# Floor-standing arc welding robot station

**Who and why**
- For contract welding shops that run their own cells and pay for repairs. They weld frames too large for small robots.
- Product: a six-axis welding arm on its own stand, with control cabinet, welding source and bulk wire supply.

**Work**
- Payload 20 kg, torch included, at 1811 mm reach to the wrist centre.
- Load moments: 40 N m about forearm roll and wrist bend, 20 N m about the tool axis.
- Main axes at least 150°/s, wrist axes 300°/s, also when wrist axes move together.
- Repeatability ±0.1 mm at the wire.
- Turns 300° at the foot. Works 0.6 m behind itself without turning.
- Wrist reaches 2.2 m above the floor at 1.2 m out.

**Site**
- Arm without stand: 300 kg at most. Stand within 600 mm square.
- Fixed equipment under 3.0 m high and outside the arm's sweep.
- Wire conduit guided at least 2.3 m overhead.
- Wire drums: 500 mm diameter, 800 mm high, 260 kg full, wheeled in by one person.
- Spatter, grinding dust, 0 to 45 °C. Mains 400 V, three-phase.

**Fits**
- Tool face: bolts, pin and outer pilot of ISO 9409-1-63-4-M6.
- Customer's wire feeder on the arm: four M8, 70 × 30 mm.

**Upkeep**
- Any motor can be changed with the arm on its stand.
- A replacement arm returns to the old one's place.
- Joint positions survive three years without mains.
- A runaway foot joint is stopped mechanically.

**Business**
- 300 stations a year.
- Works cost 22,000 euros, without cabinet, welding source and wire.
- We are a general machine builder: welding, machining, grinding, gear cutting, sheet and tube work, painting. Suppliers offer forgings, all kinds of castings, extrusions, mouldings, electronics and heat treatment.

The designer's answer:

**What the reach costs**

I start with the links. The shoulder sits 150 mm ahead of the foot axis, the upper arm is 790 mm long, and the forearm is 835 mm long, 250 mm above the elbow. Stretched, that gives 150 + 790 + √(835² + 250²) = 1811.6 mm.

The shoulder is 540 mm above the arm's foot. On the floor, the wrist would reach 2.2 m high only 0.2 m out. A 500 mm pedestal makes that 1.34 m, so the pedestal stays.

At full stretch I estimate 26 kg of upper arm at 0.38 m from the shoulder, 36 kg of elbow at 0.88, 15 kg of forearm at 1.29 and 12 kg of wrist at 1.6. That is 80 kg m, or 785 N m. The payload adds 20 × 9.81 × 1.66 = 326 N m, and its offset 40. J2 must hold about 1,150 N m.

This settles the materials. An iron upper arm of the same shape would add about 25 kg and 90 N m. So the housings and links beyond the shoulder are cast in A356 aluminium. The base is grey iron and the turret ductile iron, where weight loads no lifting axis.

**Where the drives go**

J3's drive could sit at the shoulder and pull the elbow through a parallel link. That would take 16 kg off the elbow, or 124 N m off J2. But such a link locks near 180° of travel. From −85° that ends at +95°, where an upright upper arm puts the wrist only 0.17 m behind the foot axis. I put the drive on the elbow and get −85° to +173°. With the upper arm upright, the wrist then reaches 0.72 m behind the foot axis.

The wrist motors could stand behind J4 and drive through nested shafts. That would relieve J3 of about 20 N m, but fill the 50 mm passage with shafts and bearings where a few cables will do. They go inside the forearm.

The upper arm stands on one side only. A fork needs a second leg and two bearings in line, while the reducers' own main bearings already carry the joint. The price is twist: elbow, forearm, wrist and payload, 83 kg, hang about 180 mm beside the beam, 83 × 9.81 × 0.18 = 147 N m. So the beam is a closed box, 68 to 108 mm deep, with walls of about 9 mm in the middle. J2's peak of 3,060 N m bends it to less than 25 MPa.

**Six axes, one by one**

J1 to J3 have bought cycloidal reducers, because backlash there is multiplied by the whole reach.

- **J1:** the motor stands beside the axis and drives through 27 and 88 teeth, so the middle stays open for cables. With the 36.75:1 reducer the ratio is 119.8. I estimate 220 kg m² at full stretch, with the payload's offset and the motor's rotor; the peak of 2,450 N m gives 11 rad/s², or 150°/s in 0.24 s.
- **J2:** 12 N m × 121 × 0.8 = 1,160 N m against 1,150 needed. The reducer is rated at 1,225.
- **J3:** it needs 171 for the payload, 40 for its offset and about 200 for the arm, 411 N m. The motor could give 806, but the reducer is rated at 412.
- **J4:** 2.2 N m through 75:1 at 0.65 efficiency gives 107 N m, rated at 105, against about 50.
- **J5:** 1.2 × 63 × 0.65 = 49 N m against 42 with the head's weight.
- **J6:** 42 N m against 20.

The wrist motors lie along the forearm while the bend axis lies across it. A strain-wave reducer would need a belt or bevel pair as well. A 45:1 hypoid set turns the corner and reduces in one step, and the cost aim decides for it. Shims set each mesh. J5 and J6 turn on crossed roller bearings, which take tilt in one row.

**Stopping a runaway waist**

A Ø30 pin under the turret meets a steel post on the base at 172.5°, 175 mm from the axis. The drive's peak puts 2,450 / 0.175 = 14 kN on it. The tapered S355 post sees about 300 MPa, below its yield of 345. At full speed it is meant to bend and be replaced, held by two M12 screws and a dowel. It must then take ½ × 220 × 3.4² = 1,270 J, or 90 mm of travel at 14 kN, while the pin overlaps it by only 21 mm in height. Whether the pin slips over, and must be longer or the post stouter, has to be worked out first. That bend is still to be tested.

**Making 300 a year**

Die-casting tools would not pay back at this volume. Sand patterns will, so housings and links get draft and machined pads, and cores where a room can't be drawn from the sand. Shafts and flanges are turned from C45. Spur gears are hobbed from 16MnCr5 and case hardened, with their flanks ground outside. Retainers and harness brackets are laser cut. The pedestal is a 250 mm square tube between two plates; its top is faced after welding, since welding pulls it out of flat.

Motors, reducers, hypoid and bevel sets, bearings, seals, slip ring, shock sensor, controller, transformer and welding source are bought.

**Cables and wire**

The harness rises through a 57 mm bore on J1, tied on the axis at both ends. It twists 170° over 402 mm, 423° a metre, with its wires loose in a sleeve. It crosses J2 and J3 in side loops, runs through the upper arm, and passes J4's hollow spindle. A small slip ring takes the shock sensor's two wires over J6. The torch's hose pack stays outside, because the torch stands 110 mm off the tool axis.

Beside the arm stand a two-tube mast with a swinging jib for the conduit, and a trolley for the drum. Its four castors have brakes and carry 120 kg each.

**Building and mending it**

The waist is built upside down on the bench, from turret to base, then set on the pedestal's two dowels. Motor, shoulder reducer and upper arm follow. Elbow and wrist are built aside. The harness goes in while the forearm is open at the front, and the wrist motors are plugged in through a side hatch.

Each motor holds its joint's only brake, so the arm is propped first. A fitted prop for J2 and J3 must come with the arm, since a makeshift one could let it drop on the mechanic; it has still to be drawn. The motors of J1 to J3 come off with four screws each, J4's once its cover is off and its oil drained. For J5 or J6 I drain the oil, unplug, and draw the wrist forward after four M8 screws.

**Check against the brief**

- Payload at 1811 mm: reach met. The torques of J2 and J3 suffice on estimated masses, with no margin; to be tested. With the customer's feeder on the elbow, the full payload at full reach is missed: a 12 kg feeder adds 12 × 9.81 × 0.87 = 102 N m to J2, which costs about 6 kg of payload there. J2 then holds 1,150 + 102 = 1,252 N m, and J3 411 + 12 × 9.81 × 0.08 = 420. With 15% over for the guessed masses and the heavier drives themselves, J2 needs a motor and reducer for 1,440 N m, and J3 a reducer for 483; both add weight and cost. Which ones fit has still to be worked out, and how the turret's boss, the upper arm's hubs and the elbow grow round them.
- Moments: met one at a time, with 105, 49 and 42 N m available. Missed together: 20 N m on the tool axis can add 20 / 1.25 = 16 N m to J5 through the bevel pair, which makes 58. J5 needs a longer motor of 1.7 N m in the same 60 mm frame, for 1.7 × 63 × 0.65 = 70 N m, and a hypoid set rated for as much; whether a 100 mm ring gear can carry that must still be checked.
- Speed: met as geared. The slowest main axis is rated at 175°/s, the slowest wrist axis at 360. Lifting the full payload at full stretch is to be tested: at 150°/s, feeder included, J2 takes 1,252 × 2.62 / 0.8 = 4.1 kW for a moment, and the present motor is rated at 2.7. J6's motor must also follow J5; with both at 300°/s it runs at 5,060 of its 6,000 rpm.
- Repeatability: to be tested. J5's spur backlash alone is worth 0.12 / 21 / 45 × 556 = 0.07 mm at the wire, and J1's 0.2 / 88 / 36.75 × 2,368 = 0.15. Both pairs need less backlash, and all six axes must be summed before release. The slender hypoid pinions also give way under peak torque.
- Turning: met, 340°. Behind: met, 0.72 m. Height: met, 1.34 m out.
- Arm mass: met, 250 kg, which leaves 50 for the stronger drives. Stand: met, 500 mm square.
- Fixed height: met, 2.73 m. Conduit guide: met, lowest piece at 2.56 m.
- Outside the sweep: met on the floor. The wire sweeps 2,368 mm and the trolley deck starts at 2,413, so a push of 45 mm would bring the drum in. The castors' brakes hold it, and a steel angle 50 mm high, bolted to the floor, stops the wheels within 25 mm. The parking place is still to be painted on the floor. Missed by the jib: it can swing over the arm's space, where a raised torch could hit it, so the controller must keep all of the arm below 2.5 m within 1.1 m of the mast. That limit isn't set yet, and the buyer hasn't yet been asked to accept it. The jib is 1.03 m long, and its lowest piece is at 2.56 m.
- Drum: size and load met; pushing it by one person to be tested.
- Tool face: met, four M6 and a 6 mm pin on 63 mm, with an 80 mm pilot. Feeder holes: met, four M8 at 70 × 30 mm. Mains: met, through a 400 to 200 V transformer.
- Spatter, dust and temperature: grommets and gaskets close base, gearbox and forearm, while the upper arm's mouths stay open and need grommets, which the model lacks; to be tested. Servo motors are usually rated at 40 °C, so the maker must state their torque at 45.
- Motor change: screws as above, but open until the prop is drawn. Return to place: met by the two dowels, with zero marks for the joints.
- Memory: met, 8.5 Ah / (6 × 30 µA) = 5.4 years with the joints at rest.
- Runaway stop: holds the drive's peak; full-speed overrun to be worked out, then tested.
- Cost: not costed; suppliers' prices and our own hours must be set against the 22,000 euros before release. Sand castings, hypoid wrist sets and laser-cut brackets serve it.

Two more compromises are mine. With this torch, J5 must stay within about 130°, or the bracket meets the wrist; the model still allows 180°, so its range must be cut. And the thick spots of base and forearm need chills, which the first castings must prove.

The model that follows doesn't have the stronger drives for J2, J3 and J5 yet, nor the prop, the upper arm's grommets, the finer spur pairs of J1 and J5 and J5's shorter range. Release waits for them, for the sum of all backlash, for the costing, and for the waist stop's test at full speed.

design.py (build123d, millimetres) builds the pieces and their assembly, and ends with product, the parts list, where each made piece names the folder of its shop programs. Its other words: bodies: what moves as one, the first standing still; joins: how the copies of a body hold; joints: a tree, each at 0 in the pose drawn; flexible: thin and springy; stops: copies that meet at the end of a range; couples: gears, screws, belts and cables; cables: drawn only; order: each copy with the way it comes from, and how far; show: about six seconds of the product at work; stands: false if it is held, hung or bolted down; mounted: what a wall, door or bench holds; prop: only held or worked on; yearly: how many are made in a year; spec: the ratings, loads, sizes and flows of such a product; drives: what moves each axis; tools: tool points with their payload; harnesses: wires and cables with their ends, holds and runs, cut to length. Part 1 of 7:

FILE: design.py
"""Six-axis arc welding robot, 20 kg at 1811 mm, on its pedestal, with mast, wire drum and cabinets.

Each link has x forward, y to its left and z up. Side outlines lie on SIDE, whose levels are depths to the link's right.
An outline is a list of corners (u, v) or (u, v, radius); a turned profile is a list of (diameter, z) or (diameter, z, radius).
"""
from functools import cache
from math import acos, asin, atan2, copysign, cos, degrees, hypot, pi, radians, sin, sqrt, tan
from typing import NamedTuple

from build123d import *


TOP, SIDE, FRONT = Plane.XY, Plane.XZ, Plane.YZ


class Level(NamedTuple):
    """A face parallel to a plane, which looks along the plane's normal (way 1) or against it (way -1)."""
    plane: Plane
    z: float
    way: int = 1

    def frame(self, u=0, v=0):
        return Plane(self.plane.from_local_coords((u, v, self.z)), self.plane.x_dir, self.plane.z_dir * self.way)

    def raised(self, height):
        return Level(self.plane, self.z + self.way * height, self.way)


class Flat(NamedTuple):
    """A machined face: all within the outline is taken off, from height above the level down to it."""
    level: Level
    outline: list
    height: float


class Bore(NamedTuple):
    """A stepped bore, (diameter, depth) from the mouth inward. Fits have a lead-in; cored is the hole as cast."""
    level: Level
    centre: tuple
    steps: list
    fits: tuple = ()
    cored: tuple = (0, 0)
    height: float = 0


class Holes(NamedTuple):
    """Holes that are "drilled" through, "tapped" blind, "tapped through", "reamed" or "countersunk"; seat is a spot face (diameter, height)."""
    level: Level
    points: list
    d: float
    depth: float
    kind: str = "drilled"
    seat: tuple = None


class Slots(NamedTuple):
    """Slots for dowels. They fit across, and point at the pilot or round dowel that locates the piece."""
    level: Level
    points: list
    width: float
    depth: float
    toward: tuple = (0, 0)


class Groove(NamedTuple):
    """The groove for an O-ring of that bore: round about the level's origin, or along an outline of the same length."""
    level: Level
    inside: float
    outline: list = None


def polar(radius, angle, centre=(0, 0)):
    return centre[0] + radius * cos(radians(angle)), centre[1] + radius * sin(radians(angle))


def ring(d, count, start=0, centre=(0, 0)):
    return [polar(d / 2, start + 360 * k / count, centre) for k in range(count)]


def grid(us, vs):
    return [(u, v) for u in us for v in vs]


def rect(u0, u1, v0, v1, r=0):
    return [(u0, v0, r), (u1, v0, r), (u1, v1, r), (u0, v1, r)]


def square(side, r=0, centre=(0, 0)):
    return rect(centre[0] - side / 2, centre[0] + side / 2, centre[1] - side / 2, centre[1] + side / 2, r)


def octagon(across, flat, r=0, centre=(0, 0)):
    a, f = across / 2, flat / 2
    return [(centre[0] + u, centre[1] + v, r) for u, v in ((a, -f), (a, f), (f, a), (-f, a), (-a, f), (-a, -f), (-f, -a), (f, -a))]


# ---- Standards
PITCH = {3: 0.5, 4: 0.7, 5: 0.8, 6: 1, 8: 1.25, 10: 1.5, 12: 1.75, 14: 2, 16: 2}  # ISO 261
CAP_HEAD = {3: (5.5, 2.5), 4: (7, 3), 5: (8.5, 4), 6: (10, 5), 8: (13, 6), 10: (16, 8), 12: (18, 10), 16: (24, 14)}  # ISO 4762: head, key
CLEARANCE = {4: 4.5, 5: 5.5, 8: 9}  # ISO 273
KEY = {12: (4, 1.8), 14: (5, 2.3), 15: (5, 2.3), 24: (8, 3.3)}  # DIN 6885: width, depth in the hub
END_WASHER = {5: (5.5, 18, 3), 6: (6.6, 22, 4), 8: (9, 28, 5)}  # hardened; each bridges a gear's bore and clamps the hub on its shaft
HARD_WASHER = {10: (10.5, 18, 1.6), 12: (13, 20, 2)}  # ISO 7092
LOCK_WASHER = (5.4, 9, 1.8)
CORD, GROOVE_WIDTH, GROOVE_DEPTH = 2, 2.7, 1.5  # ISO 3601 face seals
DRAFT, STOCK, LEAD_IN, BLEND = 1.2, 3, 0.5, 2.2
BEND_RADIUS = {2: 2, 3: 3, 6: 8}  # by the sheet's thickness
SPIGOT_PLAY, WIDE_PLAY, PRESS = 0.04, 0.12, 0.03
LIGHT_PRESS, DOWEL_OVER, AXLE_OVER = 0.012, 0.01, 0.007  # seats of thin bearing rings and dowels; ISO 2338 dowels are m6
SLOT_TRAVEL, SLOT_PLAY = 1, 0.02  # a dowel's room along its slot and across it
EDGE_BREAK = 0.4  # on the open edges of the thick plates; the castings' milled faces get it too, where it isn't drawn
CENTRE = (0, 0)
PLUG = (12, 10)  # flush socket plug for oil and grease
STOP_BOLT = (22, 25, 12, 18)  # buffered head and thread of the end stop on J3
STOP_PIN, STOP_PIN_SUNK, STOP_PIN_PROUD = 30, 45, 25  # the end stops of J1 and J2, pressed in
STOP_PIN_STEPS = [(STOP_PIN + 0.06, -STOP_PIN_SUNK, STOP_PIN_PROUD)]  # u6 in H7
PULLER_TAP = Holes(Level(TOP, STOP_PIN_PROUD), [CENTRE], 12, 18, "tapped")  # its core hole goes through and vents the socket
COVER_GASKET, SQUEEZED_GASKET = 1, 0.85
GROMMET_SHEET, GROMMET_OVER, GROMMET_SLIT = 5, 0.6, 0.4  # a grommet's slit closes as it is pressed in


def zero_mark(level, point):
    """One of two marks that face each other across a joint when its axis stands at zero."""
    return Holes(level, [point], 3, 3)


def plug_port(level, point, length):
    """The thread for a plug, and the way behind it."""
    return Holes(level, [point], PLUG[0], PLUG[1] + 3, "tapped"), Holes(level, [point], 10, length)


# ---- Skeleton and pose
PEDESTAL_HEIGHT = 500
SHOULDER = (150, 540)
UPPER_ARM, ELBOW_OFFSET, FOREARM, FLANGE_FACE = 790, 250, 835, 100
J2_POSE, J3_POSE, J5_POSE = -15.5, -18.5, -48  # J2 counts forward; J3 and J5 count upward
J1_RANGE, J3_RANGE, J3_OVERRUN = (-170, 170), (-85, 173), 3


# ---- Servo motors: the shaft points along +z from the flange's face, the sockets along +y
class Servo(NamedTuple):
    frame: float
    length: float
    flange: float
    pilot: float
    circle: float
    bolt: int
    shaft: int
    shoulder: float
    reach: float
    end_screw: int
    cap: tuple
    bearing: tuple
    socket: tuple = None  # width, height, distance from the rear; without it, both sockets stand on the cap's end
    brake_socket: float = 0


LARGE_SERVO = Servo(132, 227, 12, 110, 145, 8, 24, 6, 38, 8, (92, 31), (30, 55, 13), (38, 12, 30), 30)
ELBOW_SERVO = Servo(132, 170, 12, 110, 145, 8, 24, 6, 38, 8, (92, 31), (30, 55, 13), (38, 12, 30))
ROLL_SERVO = Servo(80, 112, 8, 70, 90, 5, 14, 4, 42, 5, (56, 20), (17, 35, 10), (18, 8, 14))
WRIST_SERVO = Servo(60, 105, 7, 50, 70, 4, 14, 4, 30, 5, (46, 20), (17, 30, 7))
PILOT_HEIGHT, ENCODER_SOCKET = 3, 6
SHAFT_SEAL = {17: (17, 28, 5), 30: (30, 42, 5)}  # in each motor's pilot, by its journal
REAR_SOCKETS = ((-9, 13), (12, 9))  # place and diameter of power and encoder socket
CAP_BAND, CAP_BAND_HEIGHT = rect(-26, 26, -28, -10, 4), 3  # across the end of the large motors' caps


# ---- Cycloidal reducers of waist, shoulder and elbow: z = 0 is the case flange's seat
class Reducer(NamedTuple):
    outside: float
    body: float
    spigot: float
    flange: float
    length: float
    carrier: float
    case_bolts: list
    case_hole: float
    carrier_bolts: list
    carrier_thread: int
    hollow: float
    seal: float
    gear: tuple = None  # the input gear's diameter and length


J1_REDUCER = Reducer(251, 199, 7, 76, 86, 182, ring(233, 15, 90)[1:], 11, ring(136, 8, 22.5), 12, 86, 104)
J2_REDUCER = Reducer(222, 184, 10, 24, 70, 170, ring(204, 12, 15), 11, ring(140, 12, 15), 12, 43, 110, (42, 82))
J3_REDUCER = Reducer(160, 130, 8, 20, 55, 118, ring(148, 12, 15), 6.6, ring(92, 8, 22.5), 10, 41, 64, (40, 67))
MAIN_BEARING, CARRIER_THREAD = 11, 22


# ---- Spur gears: z = 0 is the hub's face, the teeth lie at the far end, but J1's wheel is the other way round
class Gear(NamedTuple):
    module: float
    teeth: int
    width: float
    length: float
    hub: float
    bore: float
    recess: tuple = None


J1_PINION, J1_WHEEL = Gear(2, 27, 18, 45, 40, 24, (30, 12)), Gear(2, 88, 16, 29, 80, 70)
J4_PINION, J4_WHEEL = Gear(1.5, 24, 16, 39, 26, 14), Gear(1.5, 40, 14, 25, 23, 15)
J5_PINION, J5_WHEEL = Gear(1, 30, 13, 27, 24, 14), Gear(1, 42, 12, 21, 19, 12)
J6_PINION, J6_WHEEL = Gear(1, 36, 13, 27, 24, 14), Gear(1, 36, 12, 21, 19, 12)
BACKLASH, GEAR_EDGE = {1: 0.06, 1.5: 0.075, 2: 0.1}, 0.3  # each gear's share of the backlash, by its module
J1_CYCLOID, J2_RATIO, J3_RATIO, HYPOID_RATIO, BEVEL_RATIO = 36.75, 121, 126, 45, 1.25  # each motor rides on its reducer's case
SHIM = 0.5  # nominal; a shim behind each hypoid and bevel gear is picked at assembly to set its mesh
NIP = 0.02  # the shim beside a clamped bearing ring is picked this much thicker than the gap that is measured
SHIM_GAP = SHIM - NIP
PINION_BEARING, SHAFT_BEARING = (15, 35, 15.9), (12, 28, 12)  # 3202 and 3001, in pairs
PINION_STACK, SHAFT_STACK = 2 * PINION_BEARING[2], 2 * SHAFT_BEARING[2]
J4_HYPOID = ((15, -24, PINION_STACK + SHIM), (20, PINION_STACK + SHIM, 56), (14, 56, 59)), (18, 15, 84)  # shank steps and head
WRIST_HYPOID = ((12, -20, SHAFT_STACK + SHIM), (17, SHAFT_STACK + SHIM, 113), (13, 113, 117)), (13, 11, 135)
J4_RING, J5_RING, J6_RING = (159.5, 165, 170 - SHIM), (92.5, 97, 101), (98, 118, 124, 128)  # the ring gears' faces along their axes
KEY_LENGTH, PINION_KEY, SHAFT_THREAD, CROSS_THREAD = 14, -10, 12, 16
CROSS_SPLINE = (19.8, 18.2, 24)  # DIN 5480 W20 x 0.8: tip, root and teeth, tight on the flanks
BEVEL_GRIP, SENSOR_GRIP = 9, 16


def centre_distance(pinion, wheel):
    return pinion.module * (pinion.teeth + wheel.teeth) / 2


# ---- Pedestal
PLATE, FLOOR_PLATE, TOP_PLATE, COLUMN, COLUMN_WALL, COLUMN_CORNER = 20, 500, 324, 250, 8, 20
FOOT_BOLTS = grid((-145, 145), (-145, 145))
ANCHOR_HOLES = Holes(Level(TOP, PLATE), grid((-210, 210), (-210, 210)), 26, PLATE)
TOP_PLATE_TAPS = Holes(Level(TOP, PLATE), FOOT_BOLTS, 16, PLATE, "tapped through")
ROBOT_SEAT = Flat(TOP_PLATE_TAPS.level, square(TOP_PLATE), 5)  # faced after welding
PEDESTAL_DOWELS = Holes(ROBOT_SEAT.level, [(145, -105), (-145, 105)], 12, 14, "reamed")  # they bring the robot back to its taught place
TOP_PLATE_TOOLING = Holes(ROBOT_SEAT.level.raised(ROBOT_SEAT.height), grid((0,), (-90, 90)), 6.6, PLATE + ROBOT_SEAT.height)  # hold it while the feet's seats are faced
FLOOR_PLATE_TOOLING = TOP_PLATE_TOOLING._replace(level=ANCHOR_HOLES.level, depth=PLATE)  # inside the column; hold it while its edge is broken
VENT = 60

# ---- Base
FOOT, LUG_INNER, LUG_HEIGHT, LUG_TOP = 343, 55, 16, 28
BASE_PARTING, BASE_CEILING, BASE_ROOF, BASE_TOP, BASE_RIM = 7, 208, 230, 235, 4
SHELL_CENTRE = (7, 0)
SHELL = [(328, BASE_PARTING), (323, 130, 700), (304, BASE_ROOF, 6)]
SHELL_ROOM = [(288, -STOCK - 1), (283, 130), (268, BASE_CEILING, 14)]
BOX_REAR, BOX_FRONT, BOX_TOP, BOX_BLEND, BOX_HALF_WIDTHS = -142, -50, 205, 40, ((116, 116), (120, 140))
BASE_WINDOW = rect(-100, 100, 44, 184, 12)
BASE_SOLE = Flat(Level(TOP, 0, -1), square(FOOT + 6), STOCK)
BASE_DATUMS = [Flat(Level(FRONT, FOOT / 2 - 0.5), rect(y, y + 125, -5, 30), 5) for y in (-175, 50)]
BASE_SEAT = Flat(Level(TOP, BASE_TOP + BASE_RIM), square(210), STOCK)
BASE_REAR = Flat(Level(FRONT, BOX_REAR, -1), rect(-155, 155, 30, 245, 11), 4)
PIPE_FLANGE, PIPE_FLANGE_HEIGHT, PIPE_RECESS, PIPE_OUTSIDE, PIPE_BORE, PIPE_TOP = 96, 3.5, 8, 65, 57, 379
# The reducer and the cable pipe are centred by two steps of one bore
BASE_BORE = Bore(BASE_SEAT.level, CENTRE, [(J1_REDUCER.carrier, BASE_RIM), (PIPE_FLANGE, BASE_RIM + PIPE_RECESS), (62, 33)], (J1_REDUCER.carrier, PIPE_FLANGE), (54, 33))
CABLE_PIPE = [(PIPE_FLANGE - SPIGOT_PLAY, 0, PIPE_FLANGE_HEIGHT), (PIPE_OUTSIDE, PIPE_FLANGE_HEIGHT, PIPE_TOP - BASE_TOP + PIPE_RECESS)]
FOOT_HOLES = Holes(Level(TOP, LUG_HEIGHT + 1), FOOT_BOLTS, 18, LUG_HEIGHT + 1, seat=(30, 12))
SOLE_DOWELS = PEDESTAL_DOWELS._replace(level=BASE_SOLE.level, depth=13)
BASE_TOOLING = Holes(Level(TOP, LUG_TOP), [(-112, -155), (-112, 155), (112, -155), (112, 155)], 6.6, LUG_TOP + STOCK)  # hold the casting on its fixture
J1_CARRIER_HOLES = Holes(Level(TOP, BASE_CEILING + 2, -1), J1_REDUCER.carrier_bolts, 13.5, 25, seat=(22, 3))
PIPE_HOLES = Holes(Level(TOP, 0, -1), ring(82, 4, 45), 4.5, PIPE_FLANGE_HEIGHT)
PIPE_TAPS = Holes(Level(TOP, BASE_TOP - PIPE_RECESS), PIPE_HOLES.points, 4, 10, "tapped")
PIPE_GROOVE = Groove(PIPE_TAPS.level, 67)
PANEL_TAPS = Holes(BASE_REAR.level, grid((-108, 108), (48, 115, 182)), 5, 12, "tapped")
# Old grease leaves J1 under the reducer, through the pipe's flange and the roof
PIPE_PORTS = PIPE_HOLES._replace(points=ring(82, 4, 180), d=6)
J1_OUTLET_DROP = Holes(PIPE_TAPS.level, PIPE_PORTS.points[:1], PIPE_PORTS.d, 8)
J1_OUTLET = plug_port(BASE_REAR.level, (0, 219), 100)
J1_STOP_RADIUS, POST_SHEET, POST_FOOT = 175, 25, 34
POST_FLANK = [(58, 0), (58, POST_FOOT, 3), (18, POST_FOOT, 8), (8, 130, 40), (8, 153, 2)]
STOP_POST = POST_FLANK + [(-u, *rest) for u, *rest in POST_FLANK[::-1]]
POST_HOLES = Holes(Level(SIDE, 1 - POST_FOOT, -1), grid((-40, 40), (POST_SHEET / 2,)), 13.5, POST_FOOT - 1, seat=(20, 3))
POST_DOWEL = Holes(Level(SIDE, 0), [(0, POST_SHEET / 2)], 16, 17, "reamed")
BUTTRESS, BUTTRESS_BAY, BAY_SPAN = rect(-64, 64, -194, -125, 8), rect(-46, 46, -176, -115, 10), (26, 118)
POST_SEAT = Flat(Level(TOP, 164), rect(-80, 80, -206, -162, 11), 4)
POST_TAPS = Holes(POST_SEAT.level, [(u, -J1_STOP_RADIUS) for u, _ in POST_HOLES.points], 12, 31, "tapped")
BUTTRESS_DOWEL = Holes(POST_SEAT.level, [(0, -J1_STOP_RADIUS)], POST_DOWEL.d, 24, "reamed")
J1_MARK = 35
BASE_MARK = zero_mark(Level(SIDE, 151), (J1_MARK, 216))
# A cover closes the base from below and holds the harness on J1; the casting is earthed on a boss behind the window
BASE_COVER, BASE_COVER_SHEET, BASE_FLOOR, COVER_BOSS, COVER_BOSS_TOP = 298, 4, 12, 22, 34
BASE_RECESS = Bore(BASE_SOLE.level, SHELL_CENTRE, [(BASE_COVER + 2, BASE_FLOOR)], cored=(256, BASE_FLOOR))
BASE_COVER_TAPS = Holes(Level(TOP, BASE_FLOOR, -1), ring(280, 4, 45, SHELL_CENTRE), 5, 10, "tapped")
BASE_EARTH_TAP = Holes(Level(FRONT, -119, -1), [(78, 170)], 5, 9, "tapped", (24, STOCK))
EARTH_BOSS, EARTH_BOSS_SPAN = rect(67, 89, 159, 220, 10), (-121, -98)

# ---- Connector plate: x across, y up, z inward from its outer face
PANEL_THICKNESS = 6
PANEL = rect(-116, 116, 32, 200, 6)
SOCKETS, SOCKET_CUTOUT, SOCKET_HEIGHT, SOCKET_INSERT = [(50, 136), (-50, 136)], rect(-33, 33, -17.5, 17.5, 3), 30, 14
SOCKET_BOLTS = grid((-41.5, 41.5), (-16, 16))  # size 10B bulkhead housing
SOCKET_PINS = grid(range(-24, 25, 8), (-12.5, -7.5, -2.5, 2.5, 7.5, 12.5))
POWER_CONTACTS = 39
BATTERY_AT, BATTERY_CUTOUT, BATTERY_BOLTS, BATTERY_DEPTH = (56, 67), rect(-31, 31, -17, 17, 3), [(-37, 0), (37, 0)], 34
BOARD_AT, BOARD, BOARD_BOLTS, BOARD_THICKNESS, BOARD_SPACER = (-54, 80), rect(-40, 40, -28, 28, 2), grid((-35, 35), (-23, 23)), 1.6, 8
AXES = range(1, 7)
ENCODER_NETS = {axis: ("+5V", "GND", f"SD{axis}P", f"SD{axis}N", "VBAT", "SCREEN") for axis in AXES}
ENCODER_PINS = {axis: (2 * axis - 1, 2 * axis, 2 * axis + 11, 2 * axis + 12, 2 * axis + 23, 2 * axis + 24) for axis in AXES}
SIGNAL_NETS = ("+5V", "GND", "+5V", "GND", *(net for nets in ENCODER_NETS.values() for net in nets[2:4]), "SENSE", "SCREEN")
PANEL_OUTSIDE, PANEL_INSIDE = Level(TOP, 0, -1), Level(TOP, PANEL_THICKNESS)
SOCKET_TAPS = Holes(PANEL_OUTSIDE, [(u + a, v + b) for u, v in SOCKETS for a, b in SOCKET_BOLTS], 4, PANEL_THICKNESS, "tapped through")
BATTERY_TAPS = Holes(PANEL_OUTSIDE, [(BATTERY_AT[0] + a, BATTERY_AT[1] + b) for a, b in BATTERY_BOLTS], 4, PANEL_THICKNESS, "tapped through")
BOARD_TAPS = Holes(PANEL_INSIDE, [(BOARD_AT[0] + a, BOARD_AT[1] + b) for a, b in BOARD_BOLTS], 3, PANEL_THICKNESS, "tapped through")
EARTH_TAP = Holes(PANEL_OUTSIDE, [(-20, 172)], 5, PANEL_THICKNESS, "tapped through")
BOND_TAP = Holes(PANEL_INSIDE, [(20, 172)], 5, PANEL_THICKNESS, "tapped through")

# ---- Harness brackets: paths are the sheet's middle line
BRACKET_SHEET, BRACKET_WIDTH = 6, 40
TIE_PATH, TIE_FOOT, TIE_FINGER, TIE_SHOULDER = [(-42, BRACKET_SHEET / 2), (-1.5, BRACKET_SHEET / 2), (-1.5, 86)], 30, 16, 44
TIE_HOLES = Holes(Level(TOP, BRACKET_SHEET), [(-34, -8), (-34, 8)], 5.5, BRACKET_SHEET)
TIE_OFFSET = 12  # both tie brackets stand beside J1, so that the harness lies on it
BASE_TIE_TAPS = Holes(Level(TOP, BASE_COVER_SHEET), [(TIE_OFFSET - u, -v) for u, v in TIE_HOLES.points], 5, BASE_COVER_SHEET, "tapped through")
OUTRIGGER_HOLES = Holes(Level(TOP, BRACKET_SHEET), [(-27, -10), (-27, 10)], 6.6, BRACKET_SHEET)
CLIP_SEAT, CLIP_WIDTH, CLIP_BAND = 221, 12, 1.5
ARM_CLIP, BRANCH_CLIP = 15, 10
ARM_CLIP_REACH, BRANCH_CLIP_REACH = 16, 13

# ---- Waist
J1_CASE_TOP = 321
J1_SEAMS = (255, 299, 312)
J1_WHEEL_SEAT, J1_MOTOR_FACE = 338, 388
J1_MOTOR_AT = (0, centre_distance(J1_PINION, J1_WHEEL))
J1_BEARING, J1_SEAL = (80, 100, 10), (PIPE_OUTSIDE, 85, 10)  # 6816 and DIN 3760
# The upper bearing's outer ring slides in the turret, and a wave spring preloads the pair
WAVE_SPRING, SPRING_WAVES, SPRING_ROOM, SPRING_SQUEEZE = (91, 99, 0.8), 5, 3, 0.4
J1_WHEEL_HOLES = Holes(Level(TOP, 10), ring(104, 6), 6.6, 10, seat=(11, 6))
J1_WHEEL_STEPS = [(J1_WHEEL.module * (J1_WHEEL.teeth + 2), 0, J1_WHEEL.width), (87, J1_WHEEL.width, 19), (J1_WHEEL.hub + LIGHT_PRESS, 19, J1_WHEEL.length)]
J1_WHEEL_INSIDE = [(78, 0, 5), (J1_WHEEL.bore, 5, J1_WHEEL.length)]

# ---- Turret: depths
TURRET_PARTING, J2_MOTOR_FACE, J2_CASE_FACE, SHOULDER_BOSS, SHROUD_RIM = 60, 45, 80, 256, 28
DECK = [(150, 152, 148), (-150, 152, 148), (-154, -TURRET_PARTING), (-150, -136, 72), (150, -136, 30), (154, -TURRET_PARTING)]
DECK_BOTTOM, DECK_EDGE, DECK_TOP, DECK_CHAMFER = 315.5, 349, 371, 16
TURRET_WALL = [(-92, 360), (190, 360), (190, 385), (256, 484), (150, 600), (52, 617), (-66, 560, 20), (-92, 490, 40)]
TURRET_RIB = [(172, 362), (197, 362), (197, 385, 20), (262, 486), (240, 498), (172, 388, 20)]
BOSS_RIB = [(98, 362), (112, 362), (110, 388, 30), (88, 440), (76, 446), (96, 386, 30)]
RIM_PAD, REAR_LEDGE = rect(133, 167, 646, 660, 3), rect(-100, -62, 378, 388, 3)
MOTOR_PLINTH = [(-72, 396, 4), (-72, 362, 4), (-50, 358), (0, 320, 60), (50, 358), (72, 362, 4), (72, 396, 4)]
PLINTH_END, PLINTH_EDGE = -J1_STOP_RADIUS - 27, 0.8
PLINTH_SILL, PLINTH_LUG = rect(-37, 37, 316, 360, 3), rect(-14, 14, 338, 362, 5)
TURRET_NOSE = [(112, 325), (186, 325, 28), (192, 374, 5), (112, 374)]
FRONT_STOP, REAR_STOP = rect(166, 199, 324, 391, 6), rect(-44, -14, 355, 455, 6)
REAR_BLOCK, REAR_LUG, OUTRIGGER_PAD = rect(-117, -60, 360, 404, 5), rect(-167, -135, 333, 365, 4), rect(72, 122, 323, 367, 5)
LIFTING_EYES, LIFTING_FACE = [(-61, 335), (61, 335)], -146
HARNESS_WINDOW, WINDOW_SIZE = (-40, 505), 40
TURRET_SOLE = Flat(Level(TOP, J1_CASE_TOP, -1), rect(-158, 158, -140, 4 - PLINTH_END), 7)
WAIST_GROMMET, WAIST_BUNDLE = (76, 65), 19  # diameter and depth of the seat that holds it between the pipe's seal and a lip
TURRET_BORE = Bore(TURRET_SOLE.level, CENTRE, [(J1_REDUCER.body, 8), (192, 36), (J1_BEARING[1], 46 + SPRING_ROOM), (J1_SEAL[1], 59), WAIST_GROMMET, (70, 77)], (J1_REDUCER.body, J1_BEARING[1], J1_SEAL[1]), (184, 32))
J1_CASE_TAPS = Holes(TURRET_SOLE.level, J1_REDUCER.case_bolts, 10, 17, "tapped")
TURRET_TOOLING = Holes(TURRET_SOLE.level, [(-90, -105), (-118, 58), (118, 58)], 6.6, DECK_TOP - J1_CASE_TOP)  # hold the casting on its fixture
J1_MOTOR_SEAT = Flat(Level(TOP, J1_MOTOR_FACE), rect(-90, 90, -6, 17 - PLINTH_END, 11), 8)
J1_MOTOR_BORE = Bore(J1_MOTOR_SEAT.level, J1_MOTOR_AT, [(LARGE_SERVO.pilot, 4), (62, 55)], (LARGE_SERVO.pilot,))
J1_MOTOR_TAPS = Holes(J1_MOTOR_SEAT.level, ring(LARGE_SERVO.circle, 4, 45, J1_MOTOR_AT), 8, 15, "tapped")
TURRET_TIE_TURN = 222
TURRET_TIE_AT = polar(-TIE_OFFSET, TURRET_TIE_TURN)
TURRET_TIE_TAPS = Holes(J1_MOTOR_SEAT.level, [polar(hypot(u, v), degrees(atan2(v, u)) + TURRET_TIE_TURN, TURRET_TIE_AT) for u, v in TIE_HOLES.points], 5, 9, "tapped")
J2_CASE_SEAT = Bore(Level(SIDE, J2_CASE_FACE + STOCK), SHOULDER, [(SHOULDER_BOSS + 6, STOCK)], cored=(100, STOCK))
J2_CASE_BORE = Bore(Level(SIDE, J2_CASE_FACE), SHOULDER, [(J2_REDUCER.body, 12), (LARGE_SERVO.pilot, 39)], (J2_REDUCER.body,), (100, 39))
J2_CASE_TAPS = Holes(J2_CASE_BORE.level, [(SHOULDER[0] + u, SHOULDER[1] + v) for u, v in J2_REDUCER.case_bolts], 10, 19, "tapped")
J2_MOTOR_SEAT = Bore(Level(SIDE, J2_MOTOR_FACE - STOCK, -1), SHOULDER, [(176, STOCK)], cored=(100, STOCK))
J2_MOTOR_TAPS = Holes(Level(SIDE, J2_MOTOR_FACE, -1), ring(LARGE_SERVO.circle, 4, 45, SHOULDER), 8, 15, "tapped")
OUTRIGGER_SEAT = Flat(Level(SIDE, 138), rect(58, 136, 308, 382, 11), STOCK)
J2_OUTRIGGER_AT, J2_OUTRIGGER_REACH, J2_CLIP_TURN = (80, 345), 24, 60
J2_OUTRIGGER_TAPS = Holes(OUTRIGGER_SEAT.level, [(J2_OUTRIGGER_AT[0] - u, J2_OUTRIGGER_AT[1] - v) for u, v in OUTRIGGER_HOLES.points], 6, 12, "tapped")
LIFTING_TAPS = Holes(Level(SIDE, LIFTING_FACE, -1), LIFTING_EYES, 12, 18, "tapped")
J2_GREASE_TAP = Holes(Level(SIDE, J2_MOTOR_FACE, -1), [polar(78, 0, SHOULDER)], 8, 23, "tapped through")
J1_GREASE_TAP = Holes(Level(TOP, DECK_TOP - 4), [polar(86, 160), polar(86, 10)], 8, 10, "tapped through", (16, 5))  # inlet and vent
DECK_CLIP_TAP = Holes(J1_GREASE_TAP.level, [(113, 30)], 5, 10, "tapped", (12, 7))
J1_STOP_SOCKET = Bore(TURRET_SOLE.level, (0, J1_STOP_RADIUS), [(STOP_PIN, STOP_PIN_SUNK)], (STOP_PIN,))
TURRET_MARKS = [zero_mark(Level(SIDE, 136), (J1_MARK, 328)), zero_mark(Level(FRONT, SHOULDER[0] + SHOULDER_BOSS / 2), (-74, SHOULDER[1]))]

# ---- Upper arm: z runs from the shoulder to the elbow
ARM_FACE, ARM_SEAT, ARM_PARTING, ARM_NECK, ARM_BACK, ARM_WALL = 146, 150, 172, 214, 254, 9
ARM_HALF, ARM_CORNER, LOWER_HUB, UPPER_HUB = 74, 19, 127, 85
BEAM_START, BEAM_END = 224, 668
BEAM_RAMPS = (230, 300, 500, 570)
HUB_WALLS, HUB_WELLS = (98, 76), (172, 124)  # the box ends in a ring wall round each hub's bolts: its radius, and the well's diameter
BOX_ROOM = [(-80, 62, 5), (-35, 98, 20), (35, 98, 20), (80, 62, 5), (64, BEAM_START, 60), (64, 745, 5), (28, 717, 15), (-28, 717, 15), (-64, 745, 5), (-64, BEAM_START, 60)]
ARM_MOUTHS = [rect(-22, 22, z, z + 76, 18) for z in (236, 484)]
STOP_PAD, STOP_AT, SPARE_STOP_AT = rect(-56, 60, 164, 222, 28), (-21, 194), (33, 193)
GATE_PAD = rect(-16, 16, -LOWER_HUB - 1, 14 - LOWER_HUB, 2)
ELBOW_STOP_PAD = [(-58, 680, 8), (0, 664, 130), (50, 678, 8), (44, 704, 8), (0, 692, 100), (-52, 706, 8)]
J2_CARRIER_BORE = Bore(Level(SIDE, ARM_FACE, -1), CENTRE, [(J2_REDUCER.carrier, ARM_SEAT - ARM_FACE)], (J2_REDUCER.carrier,))
J3_CARRIER_BORE = Bore(Level(SIDE, ARM_FACE, -1), (0, UPPER_ARM), [(J3_REDUCER.carrier, ARM_SEAT - ARM_FACE)], (J3_REDUCER.carrier,))
J2_CARRIER_HOLES = Holes(Level(SIDE, 167), J2_REDUCER.carrier_bolts, 13.5, 17, seat=(22, 5))
J3_CARRIER_HOLES = Holes(Level(SIDE, 167), [(u, UPPER_ARM + v) for u, v in J3_REDUCER.carrier_bolts], 11, 17, seat=(20, 5))
# J2's end stop: a urethane sleeve on a steel pin meets the turret's two lugs; a pillar through the box carries the pin's socket
BUFFER, BUFFER_LENGTH, BUFFER_COLLAR, STOP_PILLAR = 54, 20, 40, 54
BUFFER_SEAT = Bore(Level(SIDE, ARM_FACE - 10, -1), STOP_AT, [(BUFFER + 2, 2)])
J2_STOP_SOCKET = Bore(BUFFER_SEAT.level.raised(-2), STOP_AT, J1_STOP_SOCKET.steps, J1_STOP_SOCKET.fits)
ARM_EARTH_TAP = Holes(Level(SIDE, ARM_NECK + 2), [(-36, 204)], 5, 9, "tapped", (20, STOCK))
SPARE_STOP_TAP = Holes(Level(SIDE, ARM_FACE - 10, -1), [SPARE_STOP_AT], 10, 18, "tapped")
ARM_GREASE_TAPS = Holes(Level(SIDE, ARM_PARTING), [CENTRE, (0, UPPER_ARM)], 8, ARM_PARTING - ARM_SEAT, "tapped through")  # outlets of J2 and J3
J3_STOP_RADIUS, J3_STOP_BEARING = 107, -106
J3_STOP_TAP = Holes(Level(SIDE, 142, -1), [polar(J3_STOP_RADIUS, J3_STOP_BEARING, (0, UPPER_ARM))], STOP_BOLT[2], 30, "tapped through", (24, 3))
ARM_MARKS = [zero_mark(Level(FRONT, LOWER_HUB), (-167, 0)), zero_mark(Level(FRONT, -UPPER_HUB, -1), (-167, UPPER_ARM))]
ARM_CLIPS = (205, 595)
ARM_CLIP_TAPS = [Holes(Level(SIDE, CLIP_SEAT), [(ARM_CLIP_REACH, z)], 5, 10, "tapped", (50, STOCK)) for z in ARM_CLIPS]

# ---- Elbow housing: the origin lies on J3
ELBOW_PARTING, ELBOW_RIM, J3_MOTOR_FACE, J3_CASE_FACE, ELBOW_BOSS, ELBOW_WEB = 70, 18, 58, 95, 170, (62, 80)
ELBOW_OUTLINE = [(-93, -73, 14), (68, -73, 6), (68, 70), (104, 70), (104, 146, 3), (95, 146, 3), (79, 129, 10), (-36, 130, 10), (-93, 72, 14)]
ELBOW_RECESS = ([(-71, -95, 8), (90, -95, 8), (90, 69, 8), (-60, 71, 8), (-71, 60, 8)], [(-80, -95, 8), (90, -95, 8), (90, 103, 8), (-34, 105, 8), (-80, 64, 8)])
ELBOW_GUSSET = [(30, -64), (110, -64, 20), (202, 30, 20), (202, 80), (30, 80)]
SHELF_UNDER, SHELF_TOP, SHELF_EDGE = 75, 89, 86
SHELF = rect(74, 238, 70, 96, 4)
J4_PINION_AT = (150, 40)
J4_MOTOR_AT = (J4_PINION_AT[0], J4_PINION_AT[1] - centre_distance(J4_PINION, J4_WHEEL))
GEARBOX_BOLTS = [(118, -70), (118, 75), (214, -66), (214, 4), (214, 72)]
GEARBOX_DOWELS = [(196, -60), (216, 40)]  # both stand in the shelf; the gearbox has a hole for the first and a slot for the second
J3_CASE_SEAT = Flat(Level(SIDE, J3_CASE_FACE), square(ELBOW_BOSS + 4), STOCK)
J3_CASE_BORE = Bore(J3_CASE_SEAT.level, CENTRE, [(J3_REDUCER.body, 10), (ELBOW_SERVO.pilot, 41)], (J3_REDUCER.body,), (100, 41))
J3_CASE_TAPS = Holes(J3_CASE_SEAT.level, [polar(hypot(u, v), degrees(atan2(v, u)) + 15) for u, v in J3_REDUCER.case_bolts], 6, 17, "tapped")
J3_MOTOR_SEAT = Flat(Level(SIDE, J3_MOTOR_FACE, -1), square(136, 12), 6)
J3_MOTOR_TAPS = Holes(J3_MOTOR_SEAT.level, ring(ELBOW_SERVO.circle, 4, 45), 8, 15, "tapped")
SHELF_SEAT = Flat(Level(TOP, SHELF_TOP), rect(106, 252, -96, 104, 11), 7)
SHELF_END = Flat(Level(SIDE, -SHELF_EDGE, -1), rect(70, 242, 68, 98), STOCK)
SHELF_FRONT = Flat(Level(FRONT, 237), rect(-84, 92, 66, 100), 5)
GEARBOX_TAPS = Holes(SHELF_SEAT.level, GEARBOX_BOLTS, 8, 22, "tapped")
SHELF_DOWELS = Holes(SHELF_SEAT.level, GEARBOX_DOWELS, 6, 8, "reamed")
J4_MOTOR_SEAT = Flat(Level(TOP, SHELF_UNDER, -1), square(88, 11, J4_MOTOR_AT), 6)
J4_MOTOR_BORE = Bore(SHELF_SEAT.level, J4_MOTOR_AT, [(40, 20)])
J4_PILOT_BORE = Bore(J4_MOTOR_SEAT.level, J4_MOTOR_AT, [(ROLL_SERVO.pilot, 4)], (ROLL_SERVO.pilot,))
J4_MOTOR_TAPS = Holes(J4_MOTOR_SEAT.level, ring(ROLL_SERVO.circle, 4, 45, J4_MOTOR_AT), 5, 9.3, "tapped")
MOTOR_COVER_TAPS = Holes(Level(SIDE, -SHELF_EDGE, -1), [(92, 82), (190, 82)], 4, 10, "tapped")
J3_OUTRIGGER_AT, J3_OUTRIGGER_REACH, J3_CLIP_TURN = (156, 82), 46, 44
J3_OUTRIGGER_SEAT = Flat(Level(SIDE, ELBOW_WEB[1] - 2), rect(130, 182, 36, 110, 11), 3)
J3_OUTRIGGER_TAPS = Holes(J3_OUTRIGGER_SEAT.level, [(J3_OUTRIGGER_AT[0] - v, J3_OUTRIGGER_AT[1] + u) for u, v in OUTRIGGER_HOLES.points], 6, 16, "tapped through")
ELBOW_WINDOW = (112, 10)
ELBOW_PILLAR_TAP = Holes(Level(SIDE, ELBOW_WEB[1]), [(94, -18)], 5, ELBOW_WEB[1] - ELBOW_WEB[0], "tapped through")
J3_INLET = plug_port(Level(FRONT, -93, -1), (-68, 19), 46)  # grease goes in on the motor's side of the reducer
ELBOW_MARK = zero_mark(J3_INLET[0].level, (-75, 0))
FEEDER_SEAT = Flat(Level(TOP, 128), rect(-54, 74, -94, -4, 11), STOCK)  # equipment face for the wire feeder
FEEDER_TAPS = Holes(FEEDER_SEAT.level, grid((-18, 52), (-68, -38)), 8, 16, "tapped")
RIM_TAPS = Holes(Level(SIDE, ELBOW_RIM, -1), grid((8, 26, 72), (116,)), 6, 9, "tapped")  # for the clamps of the feeder's leads
STOP_RING, STOP_RING_SHEET, STOP_EAR = 168, 10, 116  # J3's end stop: its two ears meet the bolt in the upper arm
STOP_RING_HOLES = Holes(Level(TOP, STOP_RING_SHEET), J3_CASE_TAPS.points, J3_REDUCER.case_hole, STOP_RING_SHEET)
COVER_SHEET, STAY_SHEET = 2, 6
COVER_RADIUS = BEND_RADIUS[COVER_SHEET]
COVER_REAR, COVER_FRONT, COVER_BOTTOM, COVER_DEPTH, COVER_LIP = 69, 206, -64, SHELF_EDGE + ELBOW_WEB[0] - STAY_SHEET, 68
COVER_RELIEF = rect(COVER_FRONT - 6, COVER_FRONT, COVER_LIP, SHELF_TOP)
MOTOR_COVER_HOLES = Holes(MOTOR_COVER_TAPS.level.raised(COVER_SHEET), MOTOR_COVER_TAPS.points, 4.5, COVER_SHEET)
COVER_STAY = [(104, COVER_BOTTOM), (COVER_FRONT, COVER_BOTTOM, 4), (COVER_FRONT, 40), (170, 40, 6), (150, -20, 20), (104, -20, 6)]  # ties both flanges to the web
STAY_HOLES = Holes(Level(SIDE, ELBOW_WEB[1]), [(120, -32), (176, 18)], 6.6, ELBOW_WEB[1] - ELBOW_WEB[0])
STAY_TAPS = Holes(Level(TOP, STAY_SHEET), STAY_HOLES.points, 5, STAY_SHEET, "tapped through")
GUIDE_SHEET, GUIDE_WIDTH, GUIDE_AT = 3, 120, 15
GUIDE_PATH = [(COVER_FRONT + GUIDE_SHEET / 2, 5), (COVER_FRONT + GUIDE_SHEET / 2, 35), (251, 73)]

# ---- J4 gearbox, in the elbow's frame
J4_AXIS = (0, ELBOW_OFFSET)
GEARBOX_ACROSS, GEARBOX_FLAT = 204, 84
COVER_BACK, GEARBOX_REAR, GEARBOX_FRONT, NOSE_FRONT = 84, 128, 181, 222
GEARBOX_FOOT, FOOT_SPAN, FOOT_TOP = rect(-79, 87, SHELF_TOP - 5, 141, 5), (108, 229), 141
GEARBOX_NECK = [(-58, 130), (80, 130), (84, 215), (-62, 215)]
PINION_BOSS = [(0, FOOT_TOP - 5), (30, FOOT_TOP - 5), (30, 176), (34, 179), (34, 185), (30, 188), (30, 217, 8), (0, 217)]
GEARBOX_RIB, GEARBOX_RIB_SPAN = rect(94, 106, 205, 270, 3), (136, 154)
GEARBOX_WEB = [(70, 134), (85, 134), (101, 212), (70, 212)]
SPUR_CEILING, J4_BEARING, J4_BEARING_SEAT = 128, (100, 125, 13), 183  # 71820
J4_REAR_SEAL, J4_FRONT_SEAL, NOSE_SPIGOT = (85, 100, 9), (110, 130, 8), 160  # DIN 3760
GEARBOX_SOLE = Flat(Level(TOP, SHELF_TOP, -1), rect(104, 233, -83, 91), 5)
GEARBOX_FACE = Flat(Level(FRONT, GEARBOX_FRONT), rect(-120, 120, FOOT_TOP + 2, 368, 11), STOCK)
GEARBOX_BACK = Flat(Level(FRONT, GEARBOX_REAR, -1), GEARBOX_FACE.outline, STOCK)
GEARBOX_BORE = Bore(GEARBOX_FACE.level, J4_AXIS, [(NOSE_SPIGOT, 42), (J4_REAR_SEAL[1], 51), (90, 57)], (NOSE_SPIGOT, J4_REAR_SEAL[1]), (150, 30))
WHEEL_CHAMBER = Bore(GEARBOX_SOLE.level, J4_PINION_AT, [(68, 39), (PINION_BEARING[1], 39 + PINION_STACK + SHIM_GAP)], (PINION_BEARING[1],))
PINION_CHAMBER = Bore(GEARBOX_SOLE.level, J4_MOTOR_AT, [(44, 39)])
PINION_WAY = Holes(Level(TOP, SPUR_CEILING + PINION_STACK, -1), [J4_PINION_AT], 25, 30)
GEARBOX_HOLES = Holes(Level(TOP, 130), GEARBOX_BOLTS, 9, 41)
FOOT_SEATS = GEARBOX_HOLES._replace(points=GEARBOX_BOLTS[2:], seat=(14, 12))
FOOT_RECESSES = [Flat(Level(FRONT, GEARBOX_REAR - 2, -1), rect(*sorted((y - copysign(10.5, y), y + copysign(18, y))), GEARBOX_HOLES.level.z, FOOT_TOP + 6, 3.5), 19) for _, y in GEARBOX_BOLTS[:2]]
OIL_SUMP = [(rect(132, 200, -46, 62, 14), SPUR_CEILING - STOCK), (rect(137, 172, -42, 6, 8), 155)]  # outline and ceiling
FOOT_DOWELS = Holes(GEARBOX_SOLE.level, GEARBOX_DOWELS[:1], 6, 9, "reamed")
FOOT_SLOT = Slots(GEARBOX_SOLE.level, GEARBOX_DOWELS[1:], FOOT_DOWELS.d + SLOT_PLAY, FOOT_DOWELS.depth, GEARBOX_DOWELS[0])
SUMP_GROOVE = Groove(GEARBOX_SOLE.level, 125, [(112, -51, 30), (204.5, -51, 18), (204.5, 78, 18), (112, 78, 38)])
NOSE_BOLTS = ring(182, 8, -67.5)[1:]
NOSE_HOLES = Holes(GEARBOX_BACK.level, [(u, v + ELBOW_OFFSET) for u, v in NOSE_BOLTS], 6.6, GEARBOX_FRONT - GEARBOX_REAR)
REAR_COVER_BOLTS = ring(184, 4, 45)
REAR_COVER_TAPS = Holes(GEARBOX_BACK.level, [(u, v + ELBOW_OFFSET) for u, v in REAR_COVER_BOLTS], 5, 14, "tapped")
PILLAR_TAP, PILLAR = Holes(GEARBOX_BACK.level, [(-87, 232)], 5, 10, "tapped"), 20
# Sump and ring gear chamber are one bath; filled to the glass, it covers the hypoid mesh
OIL_WAYS = Holes(Level(TOP, OIL_SUMP[1][1], -1), [(156, -5), (156, -20)], 12, 26)
GAUGE_TAP = Holes(Level(SIDE, 100), [(160, 232)], 12, 15, "tapped", (22, 3))
GAUGE_WAY = Holes(GAUGE_TAP.level, GAUGE_TAP.points, 10, 28)
FILLER_TAP = Holes(Level(SIDE, -100, -1), [(166, 270)], 10, 26, "tapped through", (20, 3))
DRAIN_TAP = Holes(Level(SIDE, -84, -1), [(184, 110)], 12, 15, "tapped", (22, 4))
DRAIN_WAY = Holes(DRAIN_TAP.level, DRAIN_TAP.points, 8, 42)
NOSE_ACROSS, NOSE_TIP, NOSE_CORED, NOSE_LENGTH = 196, 160, 108, NOSE_FRONT - GEARBOX_FRONT
NOSE_OUTSIDE = [(NOSE_SPIGOT - WIDE_PLAY, -4, 0)]
NOSE_INSIDE = [(151, -4, 2), (J4_BEARING[1], 2, 28 + SHIM_GAP), (118, 28 + SHIM_GAP, 33), (J4_FRONT_SEAL[1], 33, NOSE_LENGTH)]
NOSE_TAPS = Holes(Level(TOP, 0, -1), NOSE_BOLTS, 6, 14, "tapped")
NOSE_GROOVE = Groove(NOSE_TAPS.level, 165)
NOSE_MARK = zero_mark(Level(TOP, NOSE_LENGTH), (0, 73))
RETAINER_SHEET, PINION_RETAINER_SHEET, J4_RETAINER_SHEET = 3, 5, 6
J4_RETAINER_TAPS = Holes(Level(TOP, 2, -1), ring(138, 12), 5, 12, "tapped")  # the retainer holds the outer rings against the forearm's tilting moment
J4_RETAINER_HOLES = Holes(Level(TOP, J4_RETAINER_SHEET), J4_RETAINER_TAPS.points, CLEARANCE[5], J4_RETAINER_SHEET)
PINION_RETAINER_BOLTS = ring(46, 4, 45)
PINION_RETAINER_TAPS = Holes(Level(TOP, SPUR_CEILING, -1), [(J4_PINION_AT[0] + u, J4_PINION_AT[1] + v) for u, v in PINION_RETAINER_BOLTS], 5, 12.5, "tapped")
PASSAGE = 50  # the hollow through spindle, forearm and flange, for the leads of wrist motors and shock sensor; the offset torch's hose pack runs outside
SPINDLE = [(J4_REAR_SEAL[0], 127, 165), (86, 165, 170), (110, 170, J4_BEARING_SEAT - SHIM_GAP), (J4_BEARING[0], J4_BEARING_SEAT - SHIM_GAP, 214)]
SPINDLE_HOLES = Holes(Level(TOP, 168, -1), ring(68, 10), 6.6, 46, seat=(11, 41))
J4_RING_TAPS = Holes(Level(TOP, 170, -1), ring(98, 8), 5, 8.5, "tapped")
REAR_COVER_DEPTH, REAR_COVER_WALL = GEARBOX_REAR - COVER_BACK, 5

REAR_COVER_RIM = Flat(Level(TOP, 0), square(GEARBOX_ACROSS + 6), STOCK)
REAR_COVER_NOTCH = Flat(Level(TOP, -36), rect(-118, -82, -14, 4, 8.5), 36)
NOTCH_GROMMET, NOTCH_WALL, NOTCH_BUNDLE = rect(-14, 4, -36, 0), (-102, -96.5), (-5, -26.5)  # fills the notch round the harness
REAR_COVER_HOLES = Holes(Level(TOP, -38, -1), REAR_COVER_BOLTS, 5.5, 38, seat=(10, 6))

# ---- Forearm: x runs along J4 from the elbow. Rows: x, left, right, top, bottom, then the corners' chamfers
FOREARM_PARTING, FOREARM_WALL, FOREARM_NECK, FOREARM_JOURNAL, FOREARM_FLANGE, FOREARM_END = -10, 6, 209, 14, 603, 633
FOREARM_ROWS = [(224, 66, 66, 67, -65, (36, 30), (22, 10), 30),
                (375, 58, 110, 74, -88, (38, 32), (30, 22), 14),
                (420, 56, 119, 76, -88, (38, 33), (30, 22), 11),
                (605, 50, 119, 75, -86, (36, 28), (30, 24), 11)]
WRIST_FLANGE = rect(-140, 66, -86, 73, 14)
FOREARM_BAND = [(-3, -8), (2, -5), (2.2, 0), (2, 5), (-3, 8)]
SIDE_PANEL, SIDE_PANEL_ROWS = [(-4, 0), (1.5, 0), (0.3, 44), (-4, 48)], ((483, 54), (605, 50))  # raised above the band, up to the flange
WRIST_BOLTS, WRIST_DOWELS = [(53, 60), (53, -73), (-128, 56), (-128, -72)], [(56, 20), (-130, -56)]
CLOCKING_DOWEL, LOCATING_DOWEL = WRIST_DOWELS  # both stand in the wrist body; motor plate and forearm have a slot for the first
HATCH, HATCH_PAD, HATCH_SHEET = rect(440, 560, -48, 34, 12), rect(424, 576, -62, 48, 14), 2
FOREARM_REAR = Flat(Level(FRONT, FOREARM_NECK, -1), square(124), 5)
WEAR_SLEEVE = (J4_FRONT_SEAL[0] - 0.16, J4_FRONT_SEAL[0] + 0.5, FOREARM_JOURNAL - 0.1)  # keeps the seal's lip off the aluminium; pressed on over retaining compound, which locks and seals it
FOREARM_RECESS = Bore(FOREARM_REAR.level, CENTRE, [(J4_BEARING[0], 5), (PASSAGE, 25)], (J4_BEARING[0],), (44, 25))
FOREARM_TAPS = Holes(Level(FRONT, SPINDLE[-1][2], -1), SPINDLE_HOLES.points, 6, 18, "tapped through")
FOREARM_GROOVE = Groove(FOREARM_TAPS.level, 82)
FOREARM_FACE = Flat(Level(FRONT, FOREARM_END), rect(-144, 70, -90, 77), 5)
WRIST_HOLES = Holes(Level(FRONT, 618, -1), WRIST_BOLTS, 9, 15)
BOLT_RECESSES = [Flat(Level(TOP, z - copysign(8, z), copysign(1, z)), rect(592, WRIST_HOLES.level.z, *sorted((y - copysign(8, y), y + copysign(22, y))), 3.5), 26) for y, z in WRIST_BOLTS]
FOREARM_DOWELS = Holes(FOREARM_FACE.level, [LOCATING_DOWEL], 6, 8, "reamed")
FOREARM_SLOT = Slots(FOREARM_FACE.level, [CLOCKING_DOWEL], FOREARM_DOWELS.d + SLOT_PLAY, FOREARM_DOWELS.depth, LOCATING_DOWEL)
HATCH_SEAT = Flat(Level(SIDE, 120), rect(410, 590, -76, 62, 11), 5)
HATCH_TAPS = Holes(HATCH_SEAT.level, grid((434, 500, 566), (-55, 41)), 4, 11, "tapped through")
FOREARM_CLIP_TAP = Holes(Level(SIDE, -50, -1), [(584, FOREARM_PARTING)], 5, 20, "tapped through", (8, 4))  # far forward, so that the harness twists over the forearm's whole length
HOSE_HOLDER_TAPS = Holes(Level(TOP, WRIST_FLANGE[2][1]), [(618, 24), (618, 38)], 6, 9, "tapped")  # for the hose pack's holder
FOREARM_MARK = zero_mark(Level(TOP, 68), (228, 0))

# ---- Wrist body: the origin lies where J4, J5 and J6 meet
MOTOR_PLATE = 10
WRIST_REAR = FOREARM_END + MOTOR_PLATE - FOREARM
WRIST_INNER, WRIST_PARTING, WRIST_COVER_FACE, WRIST_COVER, WRIST_COVER_SHEET = 65, 76, 131, 128, 4
WRIST_OUTLINE = [(-186, -85), (5, -85, 70), (66, -25, 50), (66, 66, 64), (-186, 65)]
WRIST_CHEEK = [(-186, -58), (5, -58, 50), (58, -20, 36), (58, 54, 52), (-186, 53)]
GEAR_CASE, GEAR_CASE_FACE, GEAR_CASE_PANEL = rect(-190, -99, -57, 53, 14), 44, rect(-167, -113, -42, 26, 4)
WRIST_SUMP = [(rect(-90, -54, -48, 44, 10), -110), (rect(-90, -73, -56, 48, 7), -64)]  # outline and front end
OIL_GALLERY = [(-82, -80), (-66, -80), (-60, -92), (-50, -92), (-50, -106), (-82, -106)], 8  # leads on from the sump into the ring gears' chamber: outline and half height
HYPOID_OFFSET, WRIST_MOTOR_OFFSET = 24, 32
J5_SHAFT_AT, J6_SHAFT_AT = (-108, HYPOID_OFFSET), (-111, -HYPOID_OFFSET)
SPUR_SPAN = sqrt(centre_distance(J5_PINION, J5_WHEEL) ** 2 - (WRIST_MOTOR_OFFSET - HYPOID_OFFSET) ** 2)
J5_MOTOR_AT, J6_MOTOR_AT = (J5_SHAFT_AT[0] + SPUR_SPAN, WRIST_MOTOR_OFFSET), (J6_SHAFT_AT[0] + SPUR_SPAN, -WRIST_MOTOR_OFFSET)
SPUR_DEPTH, NEEDLE_BEARING, NEEDLE_SEAT = 30, (17, 25, 16), -54  # NK 17/16, as near to the mesh as the ring gears allow
J5_BEARING, J5_SEAL, J5_BEARING_SEAT, J5_RETAINER_SHEET = (50, 80, 13), (60, 72, 7), 74, 4  # RB5013 and DIN 3760
J5_BEARING_TOP = J5_BEARING_SEAT + J5_BEARING[2]
CROSS_BEARING, COVER_BEARING, CROSS_SPACER = (20, 42, 16), (30, 37, 12), (20, 25, 26.5)  # 3004 in the hub, BK 3012 in the cover; the J6 ring gear lies between them
WRIST_BACK = Flat(Level(FRONT, WRIST_REAR, -1), rect(-146, 70, -92, 80), 8)
SPUR_CHAMBERS = [Bore(WRIST_BACK.level, at, [(d, SPUR_DEPTH)]) for at, d in ((J5_MOTOR_AT, 36), (J6_MOTOR_AT, 42), ((-109.5, 0), 46), ((-106, 39), 26), ((-108, -39), 26))]
SHAFT_BORES = [Bore(WRIST_BACK.level, at, [(d, SPUR_DEPTH), (SHAFT_BEARING[1], SPUR_DEPTH + SHAFT_STACK + SHIM_GAP)], (SHAFT_BEARING[1],)) for at, d in ((J5_SHAFT_AT, 48), (J6_SHAFT_AT, 42))]
SPUR_FLOOR = WRIST_BACK.level.raised(-SPUR_DEPTH)
NEEDLE_MOUTH = Level(FRONT, NEEDLE_SEAT - NEEDLE_BEARING[2] - 2, -1)
NEEDLE_RELIEF = (NEEDLE_BEARING[1] + 0.5, NEEDLE_MOUTH.z - SPUR_FLOOR.z - SHAFT_STACK)
NEEDLE_BORES = Holes(NEEDLE_MOUTH, [J5_SHAFT_AT, J6_SHAFT_AT], NEEDLE_BEARING[1] - PRESS, NEEDLE_SEAT - NEEDLE_MOUTH.z, "reamed", NEEDLE_RELIEF)
SHAFT_WAYS = Holes(Level(FRONT, NEEDLE_SEAT, -1), NEEDLE_BORES.points, NEEDLE_BEARING[0] + 2, 14)
